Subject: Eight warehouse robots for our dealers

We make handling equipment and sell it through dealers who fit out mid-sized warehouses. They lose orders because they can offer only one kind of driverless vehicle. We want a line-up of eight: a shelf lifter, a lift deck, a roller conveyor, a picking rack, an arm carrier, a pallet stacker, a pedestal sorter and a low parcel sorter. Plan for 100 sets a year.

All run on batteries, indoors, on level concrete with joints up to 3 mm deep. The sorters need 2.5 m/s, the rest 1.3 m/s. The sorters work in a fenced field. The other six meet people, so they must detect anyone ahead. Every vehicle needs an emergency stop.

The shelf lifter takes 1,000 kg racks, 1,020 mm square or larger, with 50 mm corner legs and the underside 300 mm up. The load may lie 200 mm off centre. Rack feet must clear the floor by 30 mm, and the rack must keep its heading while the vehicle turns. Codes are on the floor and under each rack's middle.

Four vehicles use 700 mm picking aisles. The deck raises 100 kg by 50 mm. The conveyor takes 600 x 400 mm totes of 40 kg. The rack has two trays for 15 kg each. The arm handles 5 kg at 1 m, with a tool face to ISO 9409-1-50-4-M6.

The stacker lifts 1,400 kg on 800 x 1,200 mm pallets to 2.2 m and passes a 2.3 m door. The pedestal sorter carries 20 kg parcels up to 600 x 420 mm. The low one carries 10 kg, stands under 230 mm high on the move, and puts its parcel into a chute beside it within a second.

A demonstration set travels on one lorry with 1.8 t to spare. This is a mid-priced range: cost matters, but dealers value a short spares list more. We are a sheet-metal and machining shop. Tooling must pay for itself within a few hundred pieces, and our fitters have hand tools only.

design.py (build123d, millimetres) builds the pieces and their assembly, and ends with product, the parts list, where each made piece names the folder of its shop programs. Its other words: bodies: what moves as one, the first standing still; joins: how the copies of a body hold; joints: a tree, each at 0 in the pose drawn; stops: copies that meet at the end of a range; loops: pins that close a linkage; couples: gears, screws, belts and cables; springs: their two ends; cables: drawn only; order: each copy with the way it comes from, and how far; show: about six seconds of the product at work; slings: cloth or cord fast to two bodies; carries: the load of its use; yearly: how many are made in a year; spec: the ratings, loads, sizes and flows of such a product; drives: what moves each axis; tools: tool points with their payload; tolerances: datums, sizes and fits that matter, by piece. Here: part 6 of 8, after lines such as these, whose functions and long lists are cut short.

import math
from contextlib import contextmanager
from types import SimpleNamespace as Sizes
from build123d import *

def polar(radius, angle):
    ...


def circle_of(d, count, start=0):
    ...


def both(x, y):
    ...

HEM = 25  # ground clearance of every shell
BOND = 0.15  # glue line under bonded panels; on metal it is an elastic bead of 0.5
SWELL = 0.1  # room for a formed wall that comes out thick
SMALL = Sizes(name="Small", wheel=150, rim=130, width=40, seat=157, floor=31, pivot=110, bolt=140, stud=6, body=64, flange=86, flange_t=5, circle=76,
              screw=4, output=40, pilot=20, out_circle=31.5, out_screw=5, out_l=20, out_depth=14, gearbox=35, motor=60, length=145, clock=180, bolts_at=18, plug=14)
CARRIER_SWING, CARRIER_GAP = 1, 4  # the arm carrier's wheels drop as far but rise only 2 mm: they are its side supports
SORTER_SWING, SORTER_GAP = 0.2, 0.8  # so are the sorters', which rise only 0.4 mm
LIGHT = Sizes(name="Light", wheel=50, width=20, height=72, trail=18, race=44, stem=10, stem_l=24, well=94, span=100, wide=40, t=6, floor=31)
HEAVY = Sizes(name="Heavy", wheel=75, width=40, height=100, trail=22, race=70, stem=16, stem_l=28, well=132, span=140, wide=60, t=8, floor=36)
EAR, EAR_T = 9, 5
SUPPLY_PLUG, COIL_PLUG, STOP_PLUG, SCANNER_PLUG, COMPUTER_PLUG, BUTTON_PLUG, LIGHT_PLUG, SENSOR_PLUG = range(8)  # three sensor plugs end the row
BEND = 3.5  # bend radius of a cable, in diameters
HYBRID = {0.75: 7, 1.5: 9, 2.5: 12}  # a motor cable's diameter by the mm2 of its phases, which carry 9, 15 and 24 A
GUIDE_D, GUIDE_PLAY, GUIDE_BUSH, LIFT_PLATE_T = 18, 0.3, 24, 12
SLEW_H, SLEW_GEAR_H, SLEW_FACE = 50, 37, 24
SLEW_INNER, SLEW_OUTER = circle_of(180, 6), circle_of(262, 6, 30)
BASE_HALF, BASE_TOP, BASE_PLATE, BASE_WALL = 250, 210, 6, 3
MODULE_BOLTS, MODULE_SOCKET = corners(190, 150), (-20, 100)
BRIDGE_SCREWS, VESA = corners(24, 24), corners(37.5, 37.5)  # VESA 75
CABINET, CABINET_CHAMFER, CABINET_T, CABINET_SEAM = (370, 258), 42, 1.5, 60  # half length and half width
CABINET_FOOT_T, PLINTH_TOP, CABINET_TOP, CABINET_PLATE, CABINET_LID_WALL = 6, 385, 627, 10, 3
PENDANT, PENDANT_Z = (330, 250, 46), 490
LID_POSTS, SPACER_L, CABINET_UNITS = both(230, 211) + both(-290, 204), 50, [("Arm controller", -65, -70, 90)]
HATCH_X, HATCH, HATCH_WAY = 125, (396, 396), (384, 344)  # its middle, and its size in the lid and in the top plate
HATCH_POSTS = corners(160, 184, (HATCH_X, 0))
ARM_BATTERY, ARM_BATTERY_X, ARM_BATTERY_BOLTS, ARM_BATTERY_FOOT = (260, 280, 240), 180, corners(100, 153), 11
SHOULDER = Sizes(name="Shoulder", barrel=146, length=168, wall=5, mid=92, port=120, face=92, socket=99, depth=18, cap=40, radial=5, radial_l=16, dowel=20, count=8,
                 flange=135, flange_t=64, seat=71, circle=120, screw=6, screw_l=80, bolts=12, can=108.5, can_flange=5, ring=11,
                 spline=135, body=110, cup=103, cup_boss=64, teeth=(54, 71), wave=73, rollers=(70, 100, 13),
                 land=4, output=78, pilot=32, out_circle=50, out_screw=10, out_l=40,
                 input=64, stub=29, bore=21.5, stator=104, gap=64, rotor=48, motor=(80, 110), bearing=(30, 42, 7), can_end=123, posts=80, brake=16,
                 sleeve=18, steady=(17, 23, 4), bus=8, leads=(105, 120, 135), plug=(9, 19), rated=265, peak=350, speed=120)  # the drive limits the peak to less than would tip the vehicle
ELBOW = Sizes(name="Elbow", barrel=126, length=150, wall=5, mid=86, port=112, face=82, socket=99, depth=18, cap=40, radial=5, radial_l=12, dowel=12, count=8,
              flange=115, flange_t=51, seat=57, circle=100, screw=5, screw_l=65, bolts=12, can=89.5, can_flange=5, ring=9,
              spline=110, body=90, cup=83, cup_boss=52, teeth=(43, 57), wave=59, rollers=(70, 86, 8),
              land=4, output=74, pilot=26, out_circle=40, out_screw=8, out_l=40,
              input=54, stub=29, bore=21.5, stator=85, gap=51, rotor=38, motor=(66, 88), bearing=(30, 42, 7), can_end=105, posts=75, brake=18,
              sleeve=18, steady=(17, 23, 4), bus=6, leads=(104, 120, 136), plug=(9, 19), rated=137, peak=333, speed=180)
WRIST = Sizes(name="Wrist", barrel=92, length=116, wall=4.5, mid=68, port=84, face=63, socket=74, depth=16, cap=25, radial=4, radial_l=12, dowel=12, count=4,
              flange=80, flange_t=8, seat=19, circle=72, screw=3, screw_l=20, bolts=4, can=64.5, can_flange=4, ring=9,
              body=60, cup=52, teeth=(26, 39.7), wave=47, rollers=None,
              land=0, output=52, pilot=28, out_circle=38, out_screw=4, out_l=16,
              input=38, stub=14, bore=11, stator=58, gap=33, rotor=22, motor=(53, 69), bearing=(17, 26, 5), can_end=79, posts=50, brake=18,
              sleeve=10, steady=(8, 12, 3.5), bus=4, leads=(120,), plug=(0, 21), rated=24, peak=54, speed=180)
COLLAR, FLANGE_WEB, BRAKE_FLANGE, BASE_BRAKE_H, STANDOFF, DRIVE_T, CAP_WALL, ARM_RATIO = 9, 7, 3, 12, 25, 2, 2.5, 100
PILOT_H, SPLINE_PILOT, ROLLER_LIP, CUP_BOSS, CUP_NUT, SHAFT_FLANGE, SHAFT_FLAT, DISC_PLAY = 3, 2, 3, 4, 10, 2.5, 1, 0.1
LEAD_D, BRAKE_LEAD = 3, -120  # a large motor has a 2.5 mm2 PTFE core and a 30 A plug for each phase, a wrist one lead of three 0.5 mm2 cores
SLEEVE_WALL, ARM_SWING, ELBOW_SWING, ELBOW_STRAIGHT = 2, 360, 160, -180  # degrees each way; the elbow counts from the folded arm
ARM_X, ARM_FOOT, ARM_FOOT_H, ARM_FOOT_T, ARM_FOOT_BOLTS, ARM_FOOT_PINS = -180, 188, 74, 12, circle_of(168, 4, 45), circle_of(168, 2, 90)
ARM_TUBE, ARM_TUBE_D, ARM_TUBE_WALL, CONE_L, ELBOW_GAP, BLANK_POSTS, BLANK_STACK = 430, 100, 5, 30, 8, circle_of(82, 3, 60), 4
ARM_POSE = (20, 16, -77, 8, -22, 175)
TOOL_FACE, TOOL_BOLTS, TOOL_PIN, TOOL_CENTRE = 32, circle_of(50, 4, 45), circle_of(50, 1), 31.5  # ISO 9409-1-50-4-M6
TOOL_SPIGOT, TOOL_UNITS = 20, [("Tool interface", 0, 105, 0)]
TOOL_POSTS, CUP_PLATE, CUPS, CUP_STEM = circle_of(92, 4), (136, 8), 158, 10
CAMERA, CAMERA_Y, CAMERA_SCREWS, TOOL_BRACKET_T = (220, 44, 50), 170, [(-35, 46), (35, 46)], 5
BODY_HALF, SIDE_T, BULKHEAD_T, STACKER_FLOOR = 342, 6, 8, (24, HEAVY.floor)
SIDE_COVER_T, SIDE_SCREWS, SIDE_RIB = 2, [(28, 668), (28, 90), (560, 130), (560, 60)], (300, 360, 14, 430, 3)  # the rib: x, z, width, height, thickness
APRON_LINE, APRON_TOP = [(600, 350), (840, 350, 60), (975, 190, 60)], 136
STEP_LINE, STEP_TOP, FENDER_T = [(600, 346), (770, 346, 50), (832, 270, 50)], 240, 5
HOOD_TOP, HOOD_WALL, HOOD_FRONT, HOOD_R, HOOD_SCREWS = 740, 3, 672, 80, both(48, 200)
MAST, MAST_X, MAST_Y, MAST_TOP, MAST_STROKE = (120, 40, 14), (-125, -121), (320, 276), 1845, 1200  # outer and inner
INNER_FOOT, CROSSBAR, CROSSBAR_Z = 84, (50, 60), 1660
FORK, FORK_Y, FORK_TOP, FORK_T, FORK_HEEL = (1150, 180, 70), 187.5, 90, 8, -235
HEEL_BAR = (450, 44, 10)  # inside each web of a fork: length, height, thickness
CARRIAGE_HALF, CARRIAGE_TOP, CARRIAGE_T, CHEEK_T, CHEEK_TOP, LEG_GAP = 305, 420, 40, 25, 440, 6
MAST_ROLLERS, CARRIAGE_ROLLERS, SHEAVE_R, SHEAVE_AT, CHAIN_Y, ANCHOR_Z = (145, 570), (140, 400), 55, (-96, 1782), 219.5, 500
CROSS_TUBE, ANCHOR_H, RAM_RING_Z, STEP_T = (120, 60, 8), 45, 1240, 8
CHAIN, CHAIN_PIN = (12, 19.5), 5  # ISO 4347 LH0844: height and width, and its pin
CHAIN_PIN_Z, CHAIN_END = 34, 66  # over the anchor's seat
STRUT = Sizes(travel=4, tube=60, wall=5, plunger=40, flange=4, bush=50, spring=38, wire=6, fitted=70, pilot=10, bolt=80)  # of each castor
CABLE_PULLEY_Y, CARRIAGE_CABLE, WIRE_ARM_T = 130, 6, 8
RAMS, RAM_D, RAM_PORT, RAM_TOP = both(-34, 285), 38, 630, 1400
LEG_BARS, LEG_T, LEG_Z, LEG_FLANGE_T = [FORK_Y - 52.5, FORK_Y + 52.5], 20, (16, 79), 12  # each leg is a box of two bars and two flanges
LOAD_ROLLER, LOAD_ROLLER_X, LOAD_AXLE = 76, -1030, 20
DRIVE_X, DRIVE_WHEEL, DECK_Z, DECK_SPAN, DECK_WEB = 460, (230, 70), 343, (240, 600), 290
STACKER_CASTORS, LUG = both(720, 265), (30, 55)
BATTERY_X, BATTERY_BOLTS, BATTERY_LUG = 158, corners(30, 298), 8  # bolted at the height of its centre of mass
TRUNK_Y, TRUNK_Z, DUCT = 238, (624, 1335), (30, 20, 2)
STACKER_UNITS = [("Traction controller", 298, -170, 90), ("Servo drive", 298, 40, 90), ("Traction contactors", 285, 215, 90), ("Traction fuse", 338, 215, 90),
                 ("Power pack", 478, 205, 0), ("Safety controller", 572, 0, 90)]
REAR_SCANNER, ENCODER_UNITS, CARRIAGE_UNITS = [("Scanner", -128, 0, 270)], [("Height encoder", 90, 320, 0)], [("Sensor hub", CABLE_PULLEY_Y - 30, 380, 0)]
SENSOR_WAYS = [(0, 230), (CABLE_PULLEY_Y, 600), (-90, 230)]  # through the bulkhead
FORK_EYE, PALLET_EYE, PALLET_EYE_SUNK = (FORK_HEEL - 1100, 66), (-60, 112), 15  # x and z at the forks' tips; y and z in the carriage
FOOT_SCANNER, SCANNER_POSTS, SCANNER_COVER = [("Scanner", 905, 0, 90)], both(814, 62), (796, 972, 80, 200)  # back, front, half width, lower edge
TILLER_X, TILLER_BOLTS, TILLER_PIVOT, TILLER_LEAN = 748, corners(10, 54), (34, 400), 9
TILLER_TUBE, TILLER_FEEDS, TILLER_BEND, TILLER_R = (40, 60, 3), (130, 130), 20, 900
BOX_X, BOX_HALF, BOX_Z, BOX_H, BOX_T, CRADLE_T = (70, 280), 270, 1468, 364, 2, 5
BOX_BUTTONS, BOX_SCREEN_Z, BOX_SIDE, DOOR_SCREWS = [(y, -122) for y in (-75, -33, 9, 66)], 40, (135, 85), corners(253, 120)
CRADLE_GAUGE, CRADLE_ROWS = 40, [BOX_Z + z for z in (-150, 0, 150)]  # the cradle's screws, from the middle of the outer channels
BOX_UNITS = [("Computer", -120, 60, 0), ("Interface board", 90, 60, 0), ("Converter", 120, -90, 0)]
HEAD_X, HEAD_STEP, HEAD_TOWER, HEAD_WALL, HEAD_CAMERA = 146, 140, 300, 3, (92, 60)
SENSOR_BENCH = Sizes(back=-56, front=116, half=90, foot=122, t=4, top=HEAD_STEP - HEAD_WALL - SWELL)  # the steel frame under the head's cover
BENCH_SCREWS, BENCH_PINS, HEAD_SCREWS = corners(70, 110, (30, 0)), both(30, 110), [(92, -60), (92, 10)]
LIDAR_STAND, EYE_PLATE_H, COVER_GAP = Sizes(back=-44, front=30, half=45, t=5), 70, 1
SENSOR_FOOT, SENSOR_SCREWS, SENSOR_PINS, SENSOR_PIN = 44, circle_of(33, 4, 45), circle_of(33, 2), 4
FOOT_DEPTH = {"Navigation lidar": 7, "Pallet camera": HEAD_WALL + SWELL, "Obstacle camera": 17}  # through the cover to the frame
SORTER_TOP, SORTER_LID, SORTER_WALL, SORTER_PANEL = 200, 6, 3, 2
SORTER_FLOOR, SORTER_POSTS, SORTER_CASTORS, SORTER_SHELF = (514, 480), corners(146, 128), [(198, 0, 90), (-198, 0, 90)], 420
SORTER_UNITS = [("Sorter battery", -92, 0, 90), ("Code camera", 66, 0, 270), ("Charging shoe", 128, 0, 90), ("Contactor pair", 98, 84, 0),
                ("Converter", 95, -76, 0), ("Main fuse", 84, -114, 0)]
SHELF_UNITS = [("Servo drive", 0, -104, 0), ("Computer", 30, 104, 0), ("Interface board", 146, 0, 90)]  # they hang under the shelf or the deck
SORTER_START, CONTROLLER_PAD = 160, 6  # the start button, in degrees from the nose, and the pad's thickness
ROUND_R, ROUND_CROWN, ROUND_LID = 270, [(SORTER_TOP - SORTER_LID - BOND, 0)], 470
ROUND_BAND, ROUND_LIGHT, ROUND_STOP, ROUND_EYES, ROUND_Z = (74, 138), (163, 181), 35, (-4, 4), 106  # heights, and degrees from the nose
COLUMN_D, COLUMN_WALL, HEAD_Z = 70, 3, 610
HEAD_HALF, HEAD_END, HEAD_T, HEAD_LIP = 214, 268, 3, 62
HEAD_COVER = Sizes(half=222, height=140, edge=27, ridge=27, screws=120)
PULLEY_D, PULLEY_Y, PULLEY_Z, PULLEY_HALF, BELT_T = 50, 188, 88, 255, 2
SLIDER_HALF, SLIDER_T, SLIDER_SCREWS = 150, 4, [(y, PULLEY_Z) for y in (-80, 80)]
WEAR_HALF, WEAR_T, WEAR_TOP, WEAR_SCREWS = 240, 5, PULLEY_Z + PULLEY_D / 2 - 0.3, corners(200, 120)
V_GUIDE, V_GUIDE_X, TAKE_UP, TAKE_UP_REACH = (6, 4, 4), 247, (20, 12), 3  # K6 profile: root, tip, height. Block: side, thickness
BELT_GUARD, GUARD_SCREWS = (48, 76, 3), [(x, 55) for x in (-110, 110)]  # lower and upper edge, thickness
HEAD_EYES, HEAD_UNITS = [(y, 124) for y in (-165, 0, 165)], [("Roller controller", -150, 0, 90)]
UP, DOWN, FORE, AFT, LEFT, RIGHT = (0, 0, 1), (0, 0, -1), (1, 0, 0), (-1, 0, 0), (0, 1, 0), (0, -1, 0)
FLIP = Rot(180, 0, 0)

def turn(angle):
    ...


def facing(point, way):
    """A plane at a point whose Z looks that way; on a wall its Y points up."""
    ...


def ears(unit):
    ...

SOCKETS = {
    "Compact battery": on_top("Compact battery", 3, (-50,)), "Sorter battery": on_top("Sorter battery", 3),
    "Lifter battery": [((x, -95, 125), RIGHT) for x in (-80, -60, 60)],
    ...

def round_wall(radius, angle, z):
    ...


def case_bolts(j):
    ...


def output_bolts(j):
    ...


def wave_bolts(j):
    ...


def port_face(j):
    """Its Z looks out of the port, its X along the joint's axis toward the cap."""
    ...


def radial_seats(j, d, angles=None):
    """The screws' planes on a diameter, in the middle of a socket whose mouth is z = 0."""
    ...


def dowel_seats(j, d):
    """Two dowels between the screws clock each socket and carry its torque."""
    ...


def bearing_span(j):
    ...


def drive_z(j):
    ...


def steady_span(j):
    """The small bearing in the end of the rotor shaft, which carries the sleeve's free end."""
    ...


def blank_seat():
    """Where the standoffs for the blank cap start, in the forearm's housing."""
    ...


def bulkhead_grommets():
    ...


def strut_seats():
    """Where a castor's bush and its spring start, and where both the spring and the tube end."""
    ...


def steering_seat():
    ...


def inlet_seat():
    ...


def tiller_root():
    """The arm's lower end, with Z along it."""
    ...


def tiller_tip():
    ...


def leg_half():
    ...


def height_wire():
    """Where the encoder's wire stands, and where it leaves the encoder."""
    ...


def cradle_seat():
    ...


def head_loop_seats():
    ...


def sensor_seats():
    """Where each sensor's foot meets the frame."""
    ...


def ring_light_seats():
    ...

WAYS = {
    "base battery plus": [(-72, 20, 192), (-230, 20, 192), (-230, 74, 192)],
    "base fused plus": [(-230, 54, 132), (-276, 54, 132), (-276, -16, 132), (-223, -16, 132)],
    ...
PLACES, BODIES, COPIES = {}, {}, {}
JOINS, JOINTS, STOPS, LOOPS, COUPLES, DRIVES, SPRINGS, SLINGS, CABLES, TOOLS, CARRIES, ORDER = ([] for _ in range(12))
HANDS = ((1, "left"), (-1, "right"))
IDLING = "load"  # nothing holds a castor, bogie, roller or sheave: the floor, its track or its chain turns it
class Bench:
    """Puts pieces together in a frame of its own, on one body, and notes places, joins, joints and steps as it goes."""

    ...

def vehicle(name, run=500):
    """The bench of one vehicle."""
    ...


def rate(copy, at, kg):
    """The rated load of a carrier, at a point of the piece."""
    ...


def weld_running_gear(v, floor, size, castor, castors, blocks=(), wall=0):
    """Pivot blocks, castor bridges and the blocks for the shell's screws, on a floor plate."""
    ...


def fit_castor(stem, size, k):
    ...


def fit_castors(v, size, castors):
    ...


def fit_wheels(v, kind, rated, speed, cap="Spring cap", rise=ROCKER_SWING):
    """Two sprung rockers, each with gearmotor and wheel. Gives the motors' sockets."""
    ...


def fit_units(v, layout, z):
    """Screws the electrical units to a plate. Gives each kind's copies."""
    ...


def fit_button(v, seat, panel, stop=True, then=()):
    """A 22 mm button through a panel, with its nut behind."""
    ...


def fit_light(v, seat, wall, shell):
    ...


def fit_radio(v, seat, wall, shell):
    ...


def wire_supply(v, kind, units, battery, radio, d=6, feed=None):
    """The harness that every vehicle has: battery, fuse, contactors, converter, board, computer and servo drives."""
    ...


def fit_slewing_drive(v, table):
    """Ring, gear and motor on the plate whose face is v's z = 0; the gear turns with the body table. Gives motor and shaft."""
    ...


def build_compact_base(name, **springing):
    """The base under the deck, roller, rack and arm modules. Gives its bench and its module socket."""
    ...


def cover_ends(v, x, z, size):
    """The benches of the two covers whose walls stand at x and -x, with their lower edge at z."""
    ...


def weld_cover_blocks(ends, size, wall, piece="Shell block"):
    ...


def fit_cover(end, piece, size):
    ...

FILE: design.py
def fit_socket(v, j, outer, d=None):
    """The dowels and screws round the socket of the copy outer. A dowel is removed by driving it through."""
    for seat in dowel_seats(j, d or j.port):
        v.at(seat).put(f"Dowel 6x{j.dowel}", Pos(0, 0, -j.dowel), travel=j.dowel + 2, press=outer)
    for seat in radial_seats(j, d or j.port):
        v.screws(f"Button screw M{j.radial}x{j.radial_l}", seat)


def fit_arm_joint(parent, j, name, angle, turns_itself=False, cap=None, brake=None):
    """One joint at the bench parent. Either its housing turns, on a flange in the parent's port, or its flange does, and its port sits on the parent.
    Gives the benches of the housing and the flange, the drive and the housing."""
    middle, swing = (ELBOW_STRAIGHT, ELBOW_SWING) if j is ELBOW else (0, ARM_SWING)
    child = parent.joint(name, range=[middle - swing - angle, middle + swing - angle])
    case, out = (child.at(turn(angle)), parent) if turns_itself else (parent, child.at(turn(angle)))
    rotor, size, posts = case.joint(f"{name} rotor"), j.name, circle_of(j.posts, 3, 60)
    fitting = (SHOULDER if j is ELBOW else j).name  # the elbow's shaft takes the shoulder's bearings and encoders
    journal, shaft_end, board = (Pos(0, 0, z) for z in (bearing_span(j)[0], steady_span(j)[0], drive_z(j)))
    with parent.aside(name, UP if turns_itself else AFT, 40):
        if j.rollers:
            case.put(f"{size} bearing cap")
            case.step([case.copy(f"{size} output bearing outer ring"), out.copy(f"{size} output bearing inner ring")])
            out.put(f"{size} output hub")
            case.put(f"{size} gear case")
        _, cup, wave = case.step([case.copy(f"{size} circular spline"), out.copy(f"{size} flexspline"), rotor.copy(f"{size} wave generator")])
        shaft = rotor.put(f"{size} rotor shaft")
        rotor.screws("Button screw M3x8", Pos(0, 0, j.wave + SHAFT_FLANGE), wave_bolts(j), 100)
        magnets = rotor.put(f"{size} rotor", glue=shaft)
        with case.aside(f"{name} motor"):
            can = case.put(f"{size} motor can")
            outer, inner = case.step([case.at(journal).copy(f"{fitting} bearing outer ring"), rotor.at(journal).copy(f"{fitting} bearing inner ring")], DOWN)
            stator = case.put(f"{size} stator", way=DOWN, glue=can)
        magnet, _ = case.step([case.copy(f"{brake or size} brake"), rotor.copy(f"{brake or size} brake disc")])
        case.screws("Short standoff", Pos(0, 0, j.can_end + BRAKE_FLANGE), posts)
        rotor.put(f"{fitting} encoder ring", board, glue=shaft)
        housing = case.put(f"{size} housing")
        case.screws(f"Cap screw M{j.screw}x{j.screw_l}", Pos(0, 0, j.seat - j.flange_t) * FLIP, case_bolts(j), j.screw_l + 20)
        case.put(f"{size} seal", way=DOWN, glue=housing)
        flange = fit_forearm_root(out) if j is ELBOW else out.put(f"{size} flange", way=DOWN)
        out.screws(f"Cap screw M{j.out_screw}x{j.out_l}", Pos(0, 0, -FLANGE_WEB) * FLIP, output_bolts(j), 200)
        sleeve = out.put(f"{size} sleeve", glue=flange)
        steady, _ = case.step([rotor.at(shaft_end).copy(f"{fitting} sleeve bearing outer ring"), out.at(shaft_end).copy(f"{fitting} sleeve bearing inner ring")])
        drive = case.put(f"{size} drive", board)
        out.put(f"{fitting} output encoder", board, travel=60, glue=sleeve)
        case.screws("Short standoff" if j is WRIST else "Long standoff", Pos(0, 0, drive_z(j) + DRIVE_T), posts)
        case.put(cap or f"{size} cap")
        case.screws("Button screw M3x8", Pos(0, 0, drive_z(j) + DRIVE_T + j.cap + CAP_WALL + (SWELL if j is SHOULDER else 0)), posts)
    if not turns_itself:
        fit_socket(case.at(port_face(j)), j, housing)
    JOINS.extend([[outer, can, "glue"], [inner, shaft, "glue"], [steady, shaft, "glue"]])
    COUPLES.append({"follows": rotor.body, "drive": child.body, "ratio": ARM_RATIO if turns_itself else -ARM_RATIO, "between": [wave, cup], "unit": True})
    child.driven([stator, magnets], j.rated, j.peak, j.speed)
    ends = [(magnet, 0), *((stator, k) for k in range(len(j.leads)))]
    for socket, (end, bearing) in enumerate(zip(ends, (BRAKE_LEAD, *j.leads)), 2):
        loop = [(*p[:2], drive_z(j) + 8 + BEND * LEAD_D) for p in (SOCKETS[f"{size} drive"][socket][0], polar(j.posts / 2, bearing))]
        case.cable(f"{name} lead {socket}", LEAD_D, (drive, socket), end, "orange rubber" if end[0] == stator else "black rubber", loop)
    return case, out, drive, housing


def forearm_root(out):
    return out.at(Pos(0, 0, -ELBOW_GAP) * FLIP)


def fit_forearm_root(out):
    with forearm_root(out).aside("forearm root"):
        forearm_root(out).put("Elbow housing")
        flange = out.put("Elbow flange")
        out.screws("Sunk screw M5x80", Pos(0, 0, -1), case_bolts(ELBOW))
    return flange


def fit_gripper(v, flange):
    """Five suction cups, their pump and the camera, on the face of the tool flange. Gives their interface."""
    t, front = TOOL_BRACKET_T, v.at(Pos(0, 0, TOOL_BRACKET_T + SPACER_L + CUP_PLATE[1]))
    v.put("Dowel 6x12", Pos(*TOOL_PIN[0], t - 12), travel=15, press=flange)
    with v.aside("camera"):
        v.put("Tool spigot", way=DOWN, travel=10, press=v.put("Tool bracket"))
        interface = fit_units(v, TOOL_UNITS, t)["Tool interface"][0]
        camera = v.put("Depth camera", Pos(0, CAMERA_Y), LEFT)
        v.screws("Button screw M4x10", Plane.XZ.offset(t - CAMERA_Y), CAMERA_SCREWS)
    v.screws("Button screw M6x16", Pos(0, 0, t), TOOL_BOLTS)
    v.screws("Spacer", Pos(0, 0, t), TOOL_POSTS)
    with v.aside("cups"):
        plate = front.put("Cup plate")
        pump = front.put("Vacuum pump", Pos(0, 0, -CUP_PLATE[1]) * FLIP, DOWN)
        places = [turn(-angle) * Pos(CUPS / 2, 0) for angle in (45, 135, 225, 315)] + [Pos()]
        stems = [front.step([front.at(place).copy(piece) for piece in ("Suction cup stem", "Suction cup")]) for place in places]
    JOINS.extend([cup, stem, "press"] for stem, cup in stems)
    front.screws("Button screw M5x16", Pos(), TOOL_POSTS)
    rate(plate, (0, 0, 70), 5)
    for k in range(4):
        v.cable(f"vacuum hose {k + 1}", 4, (pump, k), (stems[k][0], 0), "clear", [])
    v.cable("vacuum pump", 4, (pump, 4), (interface, 1), via=[(20, 43, 29)])
    v.cable("depth camera", 4, (interface, 2), (camera, 0), "green rubber", [])
    return interface


def fit_arm(foot):
    """The six joints, two tubes and the gripper, from the mouth of the foot on. Gives the base joint's drive and its cable's first corners."""
    base, shoulder, elbow, *wrists = ARM_POSE
    world = Bench(foot.name, Pos(), foot.body)

    def down_the_shaft(case, j):
        (x, y, z), _ = SOCKETS[f"{j.name} drive"][0]
        return [case.point((across, y, drive_z(j) + z + BEND * j.bus)) for across in (x, 0)]

    def in_the_port(case, j):
        return [case.point((SOCKETS[f"{j.name} drive"][1][0][0], 0, j.mid))]

    def fit_tube(case, j, housing):
        mouth = case.at(port_face(j))
        tube = mouth.put("Arm tube")
        fit_socket(mouth, j, housing)
        return mouth, tube

    with foot.aside("base and shoulder", travel=40):
        waist, _, first, lower = fit_arm_joint(foot.at(Pos(0, 0, COLLAR)), SHOULDER, "base", base, turns_itself=True, brake="Base")
        upper, _, second, housing = fit_arm_joint(waist.at(port_face(SHOULDER).offset(COLLAR)), SHOULDER, "shoulder", shoulder, turns_itself=True, cap="Shoulder end cap")
        fit_socket(waist.at(port_face(SHOULDER)), SHOULDER, lower)
    fit_socket(foot, SHOULDER, "Arm foot-1")
    world.cable("shoulder bus", SHOULDER.bus, (second, 0), (first, 1), via=down_the_shaft(upper, SHOULDER) + in_the_port(waist, SHOULDER))
    mouth, _ = fit_tube(upper, SHOULDER, housing)
    case, out, drive, _ = fit_arm_joint(mouth.at(Pos(0, 0, ARM_TUBE - 2 * ELBOW.depth) * Rot(0, 180, 0) * port_face(ELBOW).location.inverse()), ELBOW, "elbow", elbow)
    world.cable("elbow bus", ELBOW.bus, (second, 1), (drive, 1), via=in_the_port(upper, SHOULDER) + in_the_port(case, ELBOW))
    root, seat = forearm_root(out), blank_seat()
    for k in range(BLANK_STACK):
        root.screws("Long standoff", Pos(0, 0, seat + k * ELBOW.cap), BLANK_POSTS, 150)
    root.put("Blank cap")
    root.screws("Button screw M3x8", Pos(0, 0, seat + BLANK_STACK * ELBOW.cap + CAP_WALL), BLANK_POSTS)
    mouth, tube = fit_tube(root, ELBOW, "Elbow housing-2")
    cone = mouth.at(Pos(0, 0, ARM_TUBE - ELBOW.depth))
    cone.put("Forearm cone", glue=tube)
    fit_socket(cone, ELBOW, tube, ELBOW.socket)
    way, seat = down_the_shaft(case, ELBOW) + [root.point((0, 0, ELBOW.mid))], cone.at(Pos(0, 0, CONE_L) * Rot(0, 180, 0))
    for k, angle in enumerate(wrists, 1):
        case, out, onward, _ = fit_arm_joint(seat.at(port_face(WRIST).location.inverse()), WRIST, f"wrist {k}", angle)
        world.cable(f"wrist {k} bus", WRIST.bus, (drive, 0), (onward, 1), via=way + in_the_port(case, WRIST))
        way, seat, drive = down_the_shaft(case, WRIST), out.at(Pos(0, 0, -COLLAR)), onward
    flange, tool = seat.put("Tool flange", way=DOWN), seat.at(Pos(0, 0, -TOOL_FACE) * FLIP)
    fit_socket(seat, WRIST, flange)
    world.cable("tool bus", WRIST.bus, (drive, 0), (fit_gripper(tool, flange), 0), via=way + [tool.point((0, 0, 18)), tool.point((-20, 44, 18))])
    return first, down_the_shaft(waist, SHOULDER)


def build_carrier():
    """It weighs 184 kg. With 5 kg at full reach its centre of mass lies 90 inside the rear castors and 70 inside the wheels, so it stands on 10 degrees;
    the shoulder then holds 245 N m, the elbow 111 and the first wrist 22.
    Its tyres hold 75 N m in yaw. The controller ramps the base joint at 2 rad/s2 at full reach, and the base brake slips at about the tyres' grip."""
    v, socket = build_compact_base("carrier", cap="Carrier spring cap", rise=CARRIER_SWING)
    top, front = v.at(Pos(0, 0, CABINET_TOP + CABINET_PLATE)), v.at(facing((CABINET[0], 0, PENDANT_Z), FORE))
    with v.aside("cabinet"):
        floor = v.put("Cabinet foot", Pos(0, 0, BASE_TOP))
        walls = [v.put(f"Cabinet {end}", way=way, travel=400, weld=v.put(f"{end.title()} plinth", way=way, travel=500, weld=floor)) for end, way in (("front", FORE), ("rear", AFT))]
        plate = v.put("Cabinet top plate", Pos(0, 0, CABINET_TOP), weld=walls)
        pendant = front.step([front.copy(f"Pendant{part}") for part in ("", " front", " glass", " stop")])
        JOINS.extend([part, pendant[1], "glue"] for part in pendant if part != pendant[1])
        front.screws("Button screw M4x10", Pos(0, 0, -CABINET_T) * FLIP, VESA, [(0, 0, 100), (0, -300, 0)])
        unit, x, y, angle = CABINET_UNITS[0]
        controller = v.put(unit, Pos(x, y, BASE_TOP + CABINET_FOOT_T) * turn(angle), travel=[(0, 0, 30), (HATCH_X - x, -y, 0), (0, 0, 450)])
        COPIES[controller].screws("Cap screw M5x10", Pos(0, 0, EAR_T), ears(unit))
    v.screws("Cap screw M6x16", Pos(0, 0, BASE_TOP + CABINET_FOOT_T), MODULE_BOLTS)
    battery = v.put("Arm battery", Pos(ARM_BATTERY_X, 0, BASE_TOP + CABINET_FOOT_T), travel=450)
    COPIES[battery].screws("Button screw M8x16", Pos(0, 0, ARM_BATTERY_FOOT), ARM_BATTERY_BOLTS)
    foot = top.at(Pos(ARM_X, 0, ARM_FOOT_H))
    for x, y in ARM_FOOT_PINS:
        foot.put("Dowel 6x20", Pos(x, y, -ARM_FOOT_H - CABINET_PLATE), travel=25, press=plate)
    foot.put("Arm foot")
    foot.screws("Cap screw M8x25", Pos(0, 0, ARM_FOOT_T - ARM_FOOT_H), ARM_FOOT_BOLTS, 80)
    top.screws("Spacer", Pos(), LID_POSTS + HATCH_POSTS)
    top.put("Cabinet lid")
    top.put("Cabinet hatch", Pos(0, 0, SPACER_L))
    top.screws("Button screw M5x12", Pos(0, 0, SPACER_L + CABINET_LID_WALL), LID_POSTS + HATCH_POSTS)
    drive, way = fit_arm(foot)
    plug = COPIES[controller].point(SOCKETS["Arm controller"][0][0])
    Bench(v.name, Pos(), v.body).cable("arm bus", SHOULDER.bus, (drive, 0), (controller, 0), via=way + [v.point((ARM_X, 0, plug[2] + 60)), (*plug[:2], plug[2] + 60)])
    v.cable("carrier charge", 6, (socket, 2), (battery, 0), "red rubber")
    v.cable("carrier power", 10, (battery, 1), (controller, 1), "red rubber")
    v.cable("carrier data", 4, (socket, 3), (controller, 2), "green rubber")
    v.cable("carrier pendant", 5, (controller, 3), (pendant[0], 0))


def fit_on_stud(v, piece, seat, panel, then=()):
    hole = v.at(seat)
    fitting = hole.put(piece, travel=40)
    hole.put("Button nut", Pos(0, 0, -panel), travel=[(0, 0, -30), *then])
    return fitting


def weld_stacker_chassis(v):
    floor = v.put("Stacker floor")
    legs = []
    for side in (1, -1):
        bars = [v.put("Leg bar", Pos(0, side * y), weld=floor) for y in LEG_BARS]
        v.put("Leg bottom flange", Pos(0, side * FORK_Y, LEG_Z[0]), weld=[floor, *bars])
        legs += [*bars, v.put("Leg top flange", Pos(0, side * FORK_Y, LEG_Z[1] - LEG_FLANGE_T), weld=bars)]
    wall = v.put("Bulkhead", weld=[floor, *legs])
    tube = v.put("Cross tube", way=FORE, weld=[floor, wall])
    webs, channels = [], []
    for side in (1, -1):
        webs.append(v.put("Deck web", Pos(0, side * DECK_WEB), weld=floor))
        v.put("Battery post", Pos(0, side * BATTERY_BOLTS[0][1]), weld=[floor, webs[-1]])
        channels.append(v.put("Outer channel", Pos(MAST_X[0], side * MAST_Y[0]) * turn(90 + side * 90), weld=floor))
        v.put("Mast stay", Pos(0, side * (MAST_Y[0] + 5)), (0, side, 0), weld=[wall, channels[-1]])
        v.put("Anchor block", Pos(0, side * CHAIN_Y), AFT, weld=wall)
        steady = v.put("Cylinder ring", Pos(0, 0, RAM_RING_Z) * (Pos() if side > 0 else FLIP), FORE, weld=channels[-1])
        v.put("Cable duct", Pos(-DUCT[0] / 2, side * TRUNK_Y), (0, -side, 0), 60, weld=[wall, steady])
    v.put("Drive deck", weld=webs)
    v.put("Mast tie", weld=channels)
    apron = v.put("Apron wall", way=FORE, travel=400, weld=floor)
    shelf = v.put("Apron top", weld=apron)
    with v.aside("step"):
        step = v.put("Step top")
        struts = [v.put("Strut tube", Pos(x, y), DOWN, weld=step) for x, y in STACKER_CASTORS]
    JOINS.extend([strut, shelf, "weld"] for strut in struts)
    v.put("Step wall", way=FORE, travel=400, weld=[shelf, step])
    for side in (1, -1):
        v.put("Side plate", Pos(0, side * (BODY_HALF + SIDE_T / 2)), (0, side, 0), weld=[floor, wall, tube])
    edge = v.step([v.copy("Safety edge")], in_place="wound")[0]  # unrolled along the apron and stuck on
    JOINS.append([edge, apron, "glue"])


def fit_struts(v):
    """Each castor presses with 850 N, and 65 more for each mm that it rises, so the rigid drive wheel keeps its load on an uneven floor.
    After 4 mm, a lean of 0.9 degrees, it meets its stop and is a rigid side support."""
    _, seat, top = strut_seats()
    for k, (x, y) in enumerate(STACKER_CASTORS, 1):
        tube = v.at(Pos(x, y))
        strut = tube.joint(f"castor {k} strut", "slide", at=(0, 0, APRON_TOP), range=[0, STRUT.travel])  # in a dip it drops by 12, until its bolt stops it
        bush = tube.put("Strut bush", way=DOWN, travel=180, glue=f"Strut tube-{k}")
        with tube.aside(f"strut {k}", DOWN):
            plunger, spring = strut.put("Strut plunger"), tube.put("Strut spring", Pos(0, 0, seat), travel=30)
            fit_castor(strut, HEAVY, k)
        strut.put("Strut bolt", Pos(0, 0, seat + STRUT.pilot), travel=100)
        SPRINGS.append({"copy": spring, "from": [strut.body, tube.point((0, 0, seat))], "to": [v.body, tube.point((0, 0, top))]})
        STOPS.append({"joint": strut.body, "at": STRUT.travel, "between": [plunger, bush]})


def fit_roller(v, name, seat, parts, onto):
    """A bearing that goes onto its stub once this is welded on."""
    hub = v.at(seat)
    hub.put(parts[0], travel=60, weld=onto)
    hub.joint(name, holds_by=IDLING).put(parts[1], travel=60)


def fit_fork_sensors(forks, tips):
    """A sensor in each fork's tip sees what is in its way, one in the carriage that the pallet is home. Gives their hub."""
    heel = facing((FORK_HEEL + PALLET_EYE_SUNK, *PALLET_EYE), AFT)
    left, right, pallet = (forks.screws("Light sensor", seat, travel=60)[0] for seat in (*(tip.offset(12) for tip in tips), heel))
    for seat in (*tips, heel.offset(PALLET_EYE_SUNK - CARRIAGE_T).location * FLIP):
        forks.screws("Switch nut", seat)
    hub = fit_units(forks.at(facing((FORK_HEEL + CARRIAGE_T, 0, 0), FORE)), CARRIAGE_UNITS, 0)["Sensor hub"][0]
    for k, (name, eye) in enumerate((("right tip", right), ("pallet", pallet), ("left tip", left))):
        forks.cable(f"fork {name}", 4, (hub, k), (eye, 0), "grey rubber")
    return hub

def fit_mast(v):
    """Two plungers lift the inner mast; chains over its sheaves lift the forks twice as far. Gives the cylinders, the inner mast and the forks' hub."""
    inner = v.joint("mast", "slide", at=(MAST_X[0], 0, MAST_ROLLERS[0]), range=[0, MAST_STROKE])
    forks = inner.joint("forks", "slide", at=(MAST_X[1], 0, CARRIAGE_ROLLERS[0]), range=[0, MAST_STROKE])
    rams = [v.step([v.at(Pos(x, y)).copy("Lift cylinder"), inner.at(Pos(x, y)).copy("Lift plunger")], UP, MAST_TOP) for x, y in RAMS]
    v.screws("Sunk screw M8x20", Pos(0, 0, STACKER_FLOOR[0]) * FLIP, RAMS)
    with v.aside("inner mast", travel=MAST_TOP):
        bar = inner.put("Crossbar")
        for side, hand in HANDS:
            channel = inner.put("Inner channel", Pos(MAST_X[1], side * MAST_Y[1]) * turn(90 + side * 90), AFT, weld=bar)
            fit_roller(inner, f"{hand} sheave", facing((SHEAVE_AT[0], side * CHAIN_Y, SHEAVE_AT[1]), (0, -side, 0)), ("Sheave stub", "Sheave"), channel)
            for k, z in enumerate(MAST_ROLLERS, 1):
                fit_roller(inner, f"{hand} mast roller {k}", facing((MAST_X[0], side * MAST_Y[1], z), (0, side, 0)), ("Mast roller stub", "Mast roller"), channel)
        bracket = inner.put("Pulley bracket", Pos(0, CABLE_PULLEY_Y + 24), weld=bar)
        fit_roller(inner, "cable pulley", facing((SHEAVE_AT[0], CABLE_PULLEY_Y, SHEAVE_AT[1]), RIGHT), ("Cable pulley stub", "Cable pulley"), bracket)
        with v.aside("carriage", DOWN, 450):
            plate = forks.put("Carriage plate")
            tines = [forks.put("Fork", Pos(FORK_HEEL, side * FORK_Y, FORK_TOP), AFT, weld=plate) for side, _ in HANDS]
            for (side, _), tine in zip(HANDS, tines):
                for x, y in both(FORK_HEEL, (FORK[1] - HEEL_BAR[2]) / 2 - FORK_T):
                    forks.put("Heel bar", Pos(x, y + side * FORK_Y, FORK_TOP - FORK[2]), DOWN, 60, weld=[tine, plate])
            forks.put("Wire arm", weld=plate)
            tips = [facing((FORK_EYE[0], side * FORK_Y, FORK_EYE[1]), AFT) for side, _ in HANDS]
            for tip, tine in zip(tips, tines):
                forks.put("Sensor tab", tip, DOWN, 60, weld=tine)
            for side, hand in HANDS:
                cheek = forks.put("Carriage cheek", Pos(0, side * CHAIN_Y), FORE, weld=plate)
                for k, z in enumerate(CARRIAGE_ROLLERS, 1):
                    fit_roller(forks, f"{hand} fork roller {k}", facing((MAST_X[1], side * (CHAIN_Y + CHEEK_T / 2), z), (0, side, 0)), ("Mast roller stub", "Mast roller"), cheek)
            hub = fit_fork_sensors(forks, tips)
    inner.screws("Cap screw M12x80", Pos(0, 0, CROSSBAR_Z + CROSSBAR[1]), RAMS)
    inner.driven(rams[0], 36000, 40500, 56)
    x, z = SHEAVE_AT
    v.screws("Chain anchor", Pos(0, 0, ANCHOR_Z), both(x + SHEAVE_R, CHAIN_Y), [(0, 0, 30), (-600, 0, 0)])
    forks.screws("Chain anchor", Pos(0, 0, CHEEK_TOP), both(x - SHEAVE_R, CHAIN_Y), [(0, 0, 30), (-600, 0, 0)])
    for side, _ in HANDS:
        v.step([on.at(Pos(along, side * CHAIN_Y, up)).copy(f"Leaf chain {end} end") for on, along, up, end in (
            (v, x + SHEAVE_R, ANCHOR_Z, "fixed"), (forks, x - SHEAVE_R, CHEEK_TOP, "moving"))], in_place="threaded")
        run = ((v, x + SHEAVE_R, ANCHOR_Z + CHAIN_END, UP), (inner, x + SHEAVE_R, z, UP), (inner, x, z + SHEAVE_R, AFT), (inner, x - SHEAVE_R, z, DOWN),
               (forks, x - SHEAVE_R, CHEEK_TOP + CHAIN_END, DOWN))
        CABLES.append({"d": CHAIN[0], "finish": "blackened steel", "through": [[on.body, v.point((along, side * CHAIN_Y, up)), v.way(way)] for on, along, up, way in run]})
    *wire, low = height_wire()
    CABLES.append({"d": 1, "finish": "bright steel", "through": [[on.body, v.point((*wire, up)), v.way(UP)] for on, up in ((v, low), (forks, CARRIAGE_TOP + WIRE_ARM_T))]})
    COUPLES.append({"follows": forks.body, "drive": inner.body, "ratio": 1, "cable": True})
    TOOLS.append({"on": plate, "at": v.point((FORK_HEEL - 600, 0, FORK_TOP)), "payload_kg": 1400})
    CARRIES.append({"on": tines, "newtons": 14000})
    return [barrel for barrel, _ in rams], inner, hub


def reeve_carriage_cable(v, inner, hub, end):
    """From the forks' hub it runs beside the chains over its own pulley, through the bulkhead, and on to the socket end."""
    (x, z), y = SHEAVE_AT, CABLE_PULLEY_Y
    way = [(x - SHEAVE_R, y, z), (x + SHEAVE_R, y, z), (x + SHEAVE_R, *SENSOR_WAYS[1]), *WAYS["stacker carriage"]]
    v.cable("stacker carriage", CARRIAGE_CABLE, (hub, 3), end, "grey rubber", way)
    CABLES[-1]["through"][1:5] = [[inner.body, v.point((along, y, up)), v.way(heading)] for along, up, heading in (
        (x - SHEAVE_R, z, UP), (x, z + SHEAVE_R, FORE), (x + SHEAVE_R, z, DOWN))]


def fit_tiller(v):
    post = v.at(Pos(TILLER_X, 0))
    swivel = post.joint("tiller swivel", at=(0, 0, STEP_TOP + 60), range=[-90, 90], holds_by=["Tiller post-1", "Tiller swivel-1"])
    arm = swivel.joint("tiller", at=(TILLER_PIVOT[0], 0, TILLER_PIVOT[1]), axis=LEFT, range=[0, 70], holds_by=["Tiller swivel-1", "Tiller knuckle-1"]).at(tiller_root())
    case, turret, _ = post.step([post.copy("Tiller post"), swivel.copy("Tiller swivel"), arm.copy("Tiller knuckle")])
    post.screws("Cap screw M6x16", Pos(0, 0, STEP_TOP + 10), TILLER_BOLTS, 200)
    swivel.put("Tiller cowl", Pos(0, 0, TILLER_PIVOT[1] - 30), glue=turret)
    arm.put("Tiller arm")
    tip = arm.at(tiller_tip())
    shell, grips = tip.step([tip.copy("Tiller head shell"), tip.copy("Tiller grips")])
    JOINS.append([grips, shell, "glue"])
    for end, z in ((arm, 30), (tip, -30)):
        end.screws("Button screw M8x16", facing((TILLER_TUBE[0] / 2, 0, z), FORE))
    CABLES.append({"d": 5, "finish": "grey rubber", "through": [[arm.body, end.point((0, 0, z)), end.way(UP)] for end, z in (
        (arm, 70), (arm, TILLER_FEEDS[0]), (tip, -TILLER_FEEDS[1]), (tip, -60))]})
    return case


def fit_sensor_head(roof):
    """Lidar and cameras are pinned and screwed to one steel frame, which comes off the box with four screws. Gives them, and the radio."""
    seats, sensors = sensor_seats(), []
    with roof.aside("sensor head"):
        bench = roof.put("Sensor bench")
        roof.put("Camera plate", seats["Obstacle camera"], FORE, 30, weld=bench)
        roof.put("Lidar stand", weld=bench)
        for x, y in BENCH_PINS:
            roof.put("Dowel 6x12", Pos(x, y, -5), DOWN, 15, press=bench)
        with roof.aside("sensor cover", travel=HEAD_TOWER):
            cover = roof.put("Sensor head")
            for seat in head_loop_seats():
                roof.at(seat).put("Cable grommet", travel=10, press=cover)
            radio = fit_radio(roof, facing((60, -104, HEAD_STEP), UP), HEAD_WALL, cover)
        roof.screws("Button screw M5x12", Pos(0, 0, HEAD_STEP), HEAD_SCREWS)
        for (sensor, seat), t in zip(seats.items(), (LIDAR_STAND.t, SENSOR_BENCH.t, SENSOR_BENCH.t)):
            sensors.append(roof.at(seat.offset(FOOT_DEPTH[sensor])).put(sensor, travel=40))
            roof.screws("Button screw M4x12", seat.offset(-t).location * FLIP, SENSOR_SCREWS)
    roof.screws("Cap screw M5x10", Pos(0, 0, -BOX_T) * FLIP, BENCH_SCREWS)
    return *sensors, radio


def fit_control_box(v):
    """The box on the mast with its door and sensor head, wired. Gives its two sockets."""
    box, depth = v.at(cradle_seat()), BOX_X[1] - BOX_X[0]
    with v.aside("control box", FORE):
        cradle = v.put("Box cradle")
        sides = [box.put("Box side", turn(angle), weld=cradle) for angle in (0, 180)]
        for x, y in DOOR_SCREWS:
            box.put("Lug", Pos(x, y, depth), weld=sides[x < 0])
    for side in (1, -1):
        v.screws("Button screw M6x16", facing((MAST_X[0] + CRADLE_GAUGE, side * (MAST_Y[0] + CRADLE_T), 0), (0, side, 0)), [(0, z) for z in CRADLE_ROWS])
    units = fit_units(box, BOX_UNITS, 0)
    socket, link = (v.put("Module socket", facing((BOX_X[0] - CRADLE_T, side * TRUNK_Y, TRUNK_Z[1]), AFT), travel=[(-30, 0, 0), (0, 0, -200)]) for side in (1, -1))
    stops, lights = [], []
    for side in (1, -1):
        low, high = (facing((BOX_X[0] + BOX_SIDE[0], side * BOX_HALF, BOX_Z + z), (0, side, 0)) for z in (-BOX_SIDE[1], BOX_SIDE[1]))
        stops.append(fit_button(v, low, BOX_T, then=[(-side * 200, 0, 0)]))
        lights.append(fit_on_stud(v, "Beacon", high, BOX_T, [(-side * 200, 0, -20)]))
    lidar, camera, watcher, radio = fit_sensor_head(v.at(Pos(HEAD_X, 0, BOX_Z + BOX_H / 2)))
    door = box.at(Pos(0, 0, depth + 3))
    with box.aside("door"):
        leaf = box.put("Box door", Pos(0, 0, depth))
        back = door.at(Pos(0, BOX_SCREEN_Z))
        screen, glass = back.step([back.copy("Touch screen"), back.copy("Stacker screen glass")])
        JOINS.append([glass, screen, "glue"])
        back.screws("Button screw M4x10", Pos(0, 0, -3) * FLIP, VESA)
        *buttons, stop = (fit_button(door, Pos(*at), 3, at == BOX_BUTTONS[-1]) for at in BOX_BUTTONS)
        door.put("Signal bar", Pos(0, BOX_H / 2), glue=leaf)
        lights.insert(1, door.put("Light module", Pos(0, BOX_H / 2 - 20, -3) * FLIP, DOWN, glue=leaf))
        for side in (1, -1):
            door.put("Door pull", Pos(side * 232, 20), glue=leaf)
    door.screws("Button screw M6x16", Pos(), DOOR_SCREWS)
    computer, board, converter = (units[unit][0] for unit, *_ in BOX_UNITS)
    v.cable("box supply", 4, (socket, 0), (converter, 1), "red rubber")
    v.cable("box logic supply", 4, (converter, 0), (board, SUPPLY_PLUG))
    v.cable("box coils", 4, (socket, 6), (board, COIL_PLUG), "grey rubber")
    v.cable("box computer", 4, (board, COMPUTER_PLUG), (computer, 0), "grey rubber")
    v.cable("box CAN", 3, (socket, 1), (computer, 6), "purple rubber")
    for k, (name, unit) in enumerate((("screen", screen), ("lidar", lidar), ("camera", camera), ("radio", radio)), 1):
        v.cable(f"box {name}", 4, (computer, k), (unit, 0), "green rubber")
    v.cable("box obstacle camera", 4, (camera, 1), (watcher, 0), "green rubber")
    v.cable("box sensor data", 4, (link, 1), (computer, 5), "green rubber")
    v.cable("box safe outputs", 4, (link, 0), (board, SCANNER_PLUG), "yellow rubber")
    v.chain("box stops", 4, (board, STOP_PLUG), [stops[0], stop, stops[1]], "yellow rubber")
    v.chain("box buttons", 4, (board, BUTTON_PLUG), buttons)
    v.chain("box lights", 4, (board, LIGHT_PLUG), lights)
    return socket, link


def build_stacker():
    v = vehicle("stacker")
    weld_stacker_chassis(v)
    fit_struts(v)
    for side, hand in HANDS:
        axle = v.at(facing((LOAD_ROLLER_X, side * FORK_Y, LOAD_ROLLER / 2), (0, side, 0)))
        v.step([axle.joint(f"{hand} load roller", holds_by=IDLING).copy("Load roller")])
        axle.put("Load roller axle", travel=135)
        for end in (Pos(), FLIP):
            axle.screws("Stop screw", end * Pos(0, 0, leg_half()))
        cover = v.put("Side cover", Pos(0, side * (BODY_HALF + SIDE_T + SIDE_COVER_T / 2)), (0, side, 0))
        face = side * (BODY_HALF + SIDE_T + SIDE_COVER_T)
        v.put("Side rib", Pos(0, face + side * SIDE_RIB[-1] / 2), (0, side, 0), glue=cover)
        v.screws("Button screw M5x8", facing((0, face, 0), (0, side, 0)), [(-side * x, z) for x, z in SIDE_SCREWS])
    seat = v.at(steering_seat())
    steering = seat.joint("steering", range=[-90, 90])
    steering_motor = fit_slewing_drive(seat, steering)
    unit = Bench(v.name, v.frame * Pos(DRIVE_X, 0), steering.body)
    wheel = unit.joint("wheel", at=(0, 0, DRIVE_WHEEL[0] / 2), axis=LEFT)
    traction = unit.step([unit.copy("Traction unit"), wheel.copy("Traction wheel")], DOWN, 300)
    steering.screws("Cap screw M8x60", Pos(0, 0, SLEW_H + SLEW_GEAR_H + 8), SLEW_OUTER)
    steering.driven(steering_motor, 135, 400, 90)
    wheel.driven(traction, 85, 250, 750)
    battery = v.put("Stacker battery", Pos(BATTERY_X, 0, HEAVY.floor) * turn(90), travel=720)
    v.screws("Cap screw M10x40", Pos(BATTERY_X, 0, DECK_Z + BATTERY_LUG), BATTERY_BOLTS)
    units = fit_units(v, STACKER_UNITS, DECK_Z + LIFT_PLATE_T)
    rear = fit_units(v, REAR_SCANNER, HEAVY.floor)["Scanner"][0]
    encoder = fit_units(v.at(facing((0, 0, 0), AFT)), ENCODER_UNITS, 0)["Height encoder"][0]
    low, link = (v.put("Module socket", facing((0, side * TRUNK_Y, TRUNK_Z[0]), AFT), AFT) for side in (1, -1))
    for y, z in bulkhead_grommets():
        v.put("Hose grommet", facing((BULKHEAD_T, y, z), FORE), FORE, 20, press="Bulkhead-1")
    cylinders, inner, hub = fit_mast(v)
    hood = v.at(Pos(0, 0, STEP_TOP))
    with v.aside("hood", travel=520):
        hood.put("Hood")
        inlet = fit_on_stud(hood, "Charging inlet", inlet_seat(), HOOD_WALL)
    v.screws("Hood screw", Pos(0, 0, HOOD_TOP - HOOD_WALL), HOOD_SCREWS)
    tiller = fit_tiller(v)
    v.screws("Spacer", Pos(0, 0, STEP_TOP), SCANNER_POSTS)
    roof = v.at(Pos(0, 0, STEP_TOP + SPACER_L))
    with v.aside("foot scanner", FORE):
        v.put("Scanner guard", way=DOWN, weld=roof.put("Scanner roof"))
        scanner = fit_units(roof.at(FLIP), FOOT_SCANNER, 0)["Scanner"][0]
    roof.screws("Button screw M5x12", Pos(0, 0, 6), SCANNER_POSTS)
    controller, drive, contactors, fuse, pack, safety = (units[name][0] for name, *_ in STACKER_UNITS)
    for side, start, end in zip((1, -1), (low, link), fit_control_box(v)):
        v.cable("stacker trunk", 8, (start, 4), (end, 5), via=[(x - 16, side * TRUNK_Y, RAM_RING_Z + 34) for x in (0, BOX_X[0] - CRADLE_T)])
    reeve_carriage_cable(v, inner, hub, (safety, 9))
    for name, d, start, end, colour in (
            ("battery plus", 13, (battery, 2), (fuse, 1), "red"), ("fused plus", 13, (fuse, 0), (contactors, 4), "red"), ("battery minus", 13, (battery, 0), (contactors, 5), "black"),
            ("controller power", 13, (contactors, 7), (controller, 8), "red"), ("controller minus", 13, (contactors, 6), (controller, 0), "black"),
            ("charge", 7, (inlet, 0), (contactors, 0), "red"), ("charge minus", 7, (inlet, 1), (contactors, 10), "black"),
            ("drive power", 9, (contactors, 2), (drive, 4), "red"),
            *((f"traction {phase}", 10, (controller, 4 + k), (traction[0], k), "orange") for k, phase in enumerate("UVW")),
            ("traction brake and encoder", 5, (controller, 3), (traction[0], 3), "grey"), ("steering", HYBRID[2.5], (drive, 0), (steering_motor[0], 0), "orange"),
            ("pump", 10, (controller, 7), (pack, 2), "orange"), ("pump minus", 10, (contactors, 1), (pack, 3), "black"), ("lowering valve", 6, (controller, 9), (pack, 4), "grey"),
            ("left hose", 8, (pack, 0), (cylinders[0], 0), "black"), ("right hose", 8, (pack, 1), (cylinders[1], 0), "black"),
            ("box feed", 5, (contactors, 9), (low, 0), "red"), ("coils", 4, (contactors, 8), (low, 6), "grey"), ("CAN", 3, (low, 1), (drive, 3), "purple"),
            ("controller CAN", 4, (drive, 1), (controller, 2), "purple"), ("battery monitor", 4, (battery, 1), (drive, 2), "purple"),
            ("tiller", 4, (controller, 1), (tiller, 0), "grey"), ("safety feed", 4, (contactors, 3), (safety, 4), "red"),
            ("scanner", 4, (safety, 2), (scanner, 1), "yellow"), ("scanner data", 4, (safety, 1), (scanner, 0), "green"), ("edge", 4, (safety, 3), ("Safety edge-1", 0), "yellow"),
            ("rear scanner", 4, (safety, 7), (rear, 1), "yellow"), ("rear scanner data", 4, (safety, 8), (rear, 0), "green"), ("height", 4, (safety, 6), (encoder, 0), "purple"),
            ("stop loop", 4, (safety, 5), (link, 0), "yellow"), ("sensor data", 4, (safety, 0), (link, 1), "green")):
        v.cable(f"stacker {name}", d, start, end, f"{colour} rubber")


def build_sorter_chassis(name):
    """Floor, running gear and electrics of both sorters. Gives the bench, the units and the wheel motors' sockets."""
    v = vehicle(name, 220)
    floor = v.put("Sorter floor")
    weld_running_gear(v, floor, SMALL, LIGHT, SORTER_CASTORS)
    fit_castors(v, LIGHT, SORTER_CASTORS)
    v.screws("Light castor nut", Pos(0, 0, LIGHT.height + LIGHT.t), [c[:2] for c in SORTER_CASTORS])
    motors = fit_wheels(v, "Sorter", 4.8, 2250, "Sorter spring cap", SORTER_SWING)
    return v, fit_units(v, SORTER_UNITS, SMALL.floor), motors


def fit_sorter_controls(v, panel, radius, stop, eyes, z):
    skin = SORTER_PANEL + 2 * BOND
    sensors = [v.at(round_wall(radius, angle, z).offset(skin)).put("Range sensor", travel=20, glue=panel) for angle in eyes]
    return [fit_button(v, round_wall(radius, angle, z).offset(skin), SORTER_WALL + skin + 0.45, angle == stop) for angle in (stop, SORTER_START)], sensors


def wire_sorter(v, units, motors, radio, buttons, sensors, lights):
    board, computer, contactors = wire_supply(v, v.name, units, units["Sorter battery"][0], radio, 5)
    for k, motor in enumerate(motors):
        v.cable(f"{v.name} wheel {k + 1}", 5, (units["Servo drive"][0], k), motor, "orange rubber")
    v.cable(f"{v.name} camera", 3, (computer, 3), (units["Code camera"][0], 0), "green rubber")
    v.cable(f"{v.name} stop", 4, (board, STOP_PLUG), (buttons[0], 0), "yellow rubber")
    v.cable(f"{v.name} start", 4, (board, BUTTON_PLUG), (buttons[1], 0), "grey rubber")
    v.chain(f"{v.name} sensors", 4, (board, SCANNER_PLUG), sensors)  # sorters work in a fenced field: this plug bridges the scanner's outputs to 24 V
    v.chain(f"{v.name} lights", 4, (board, LIGHT_PLUG), lights)
    return computer, contactors


def build_sorter():
    v, units, motors = build_sorter_chassis("sorter")
    v.screws("Sorter post", Pos(), SORTER_POSTS, 200)
    v.screws("Sunk screw M8x20", Pos(0, 0, HEM) * FLIP, SORTER_POSTS)
    under = v.at(Pos(0, 0, SORTER_TOP - 2 * SORTER_LID) * FLIP)
    with v.aside("shelf", travel=100):
        under.put("Sorter shelf")
        units.update(fit_units(under, SHELF_UNITS, 0))
    head, ends = v.at(Pos(0, 0, HEAD_Z)), cover_ends(v, HEAD_END + HEAD_T, HEAD_Z, HEAD_COVER)
    jacks = [head.at(facing((side * (HEAD_END + HEAD_T + TAKE_UP[1] / 2), PULLEY_Y - TAKE_UP[0] / 2, PULLEY_Z), RIGHT)) for side in (1, -1)]
    with v.aside("pedestal"):
        foot = v.put("Column foot", Pos(0, 0, SORTER_TOP))
        column = v.put("Column", weld=foot)
        fins = [v.put("Column fin", Pos(0, 0, SORTER_TOP) * turn(90 * k), weld=[foot, column]) for k in range(4)]
        pan = head.put("Conveyor pan", weld=[column, *fins])
        weld_cover_blocks(ends, HEAD_COVER, pan, "Pan block")
        head.put("Controller pad", Pos(0, 0, HEAD_T), weld=pan)
        for jack in jacks:
            jack.put("Take-up lug", Pos(0, 0, TAKE_UP_REACH + TAKE_UP[1]), travel=30, weld=pan)
        with v.aside("shell", DOWN):
            shell = v.put("Round shell")
            band = v.put("Rubbing band", glue=shell)
            v.put("Light ring", glue=shell)
            buttons, sensors = fit_sorter_controls(v, band, ROUND_R, ROUND_STOP, ROUND_EYES, ROUND_Z)
            lights = [fit_light(v, seat, SORTER_WALL, shell) for seat in ring_light_seats()]
            radio = fit_radio(v, Plane(round_wall(ROUND_R, -165, 115).location * turn(90)), SORTER_WALL + 0.1, shell)
        JOINS.append([shell, foot, "glue"])
    for x, y in SORTER_POSTS:
        v.screws("Sunk screw M8x20", Pos(x, y, SORTER_TOP), travel=[(0, 0, 25), (2 * x, 2 * y, 0)])
    controller = fit_units(head, HEAD_UNITS, HEAD_T + CONTROLLER_PAD)["Roller controller"][0]
    axles = [head.at(facing((0, side * PULLEY_Y, PULLEY_Z), FORE)) for side in (-1, 1)]
    drum, pulley = axles[0].joint("conveyor"), axles[1].joint("tail pulley")
    with v.aside("belt"):
        head.put("Slider bed")
        head.put("Wear plate", Pos(0, 0, WEAR_TOP))
        head.screws("Sunk screw M3x10", Pos(0, 0, WEAR_TOP), WEAR_SCREWS)
        motor, idler = (axle.step([axle.copy(f"{kind} axle"), roller.copy(f"{kind} tube")], LEFT)
                        for axle, roller, kind in zip(axles, (drum, pulley), ("Drum motor", "Pulley")))
        belt = head.step([head.at(facing((0, 0, PULLEY_Z), FORE)).copy("Conveyor belt")], in_place="wound")[0]  # laid slack round the pulleys, its guides in their grooves
    COUPLES.append({"follows": pulley.body, "drive": drum.body, "between": [idler[1], motor[1]], "belt": belt})
    drum.driven(motor, 2.7, 6.5, 2250, brake=False)
    eyes = [head.put("Range sensor", facing((-HEAD_END, y, z), FORE), FORE, 20, glue=pan) for y, z in HEAD_EYES]
    for side, end, jack in zip((1, -1), ends, jacks):
        low, lip = Pos(0, -HEAD_COVER.height / 2), head.at(facing((0, side * HEAD_HALF, 0), (0, side, 0)))
        slide = head.at(facing((side * (HEAD_END + HEAD_T), PULLEY_Y, PULLEY_Z), (side, 0, 0)))
        slide.put("Take-up block", travel=30)
        slide.screws("Cap screw M8x25", Pos(0, 0, TAKE_UP[1]))
        jack.screws("Cap screw M5x20", Pos(0, 0, 20))  # its tip pushes the block, and tensions that edge of the belt
        lip.put("Belt guard", travel=30)
        lip.screws("Button screw M4x10", Pos(0, 0, BELT_GUARD[2]), GUARD_SCREWS)
        end.screws("Button screw M8x16", low, [(-side * PULLEY_Y, PULLEY_Z)])
        end.screws("Button screw M4x10", low, SLIDER_SCREWS)
        fit_cover(end, "Head cover", HEAD_COVER)
    CARRIES.append({"on": ["Wear plate-1"], "newtons": 200})
    computer, contactors = wire_sorter(v, units, motors, radio, buttons, sensors, lights)
    v.cable("sorter head power", 4, (contactors, 2), (controller, 4), "red rubber")
    v.cable("sorter head data", 4, (computer, 4), (controller, 3), "purple rubber")
    v.cable("sorter drum", 4, (controller, 0), (motor[0], 0), "orange rubber")
    v.chain("sorter eyes", 4, (controller, 1), eyes)
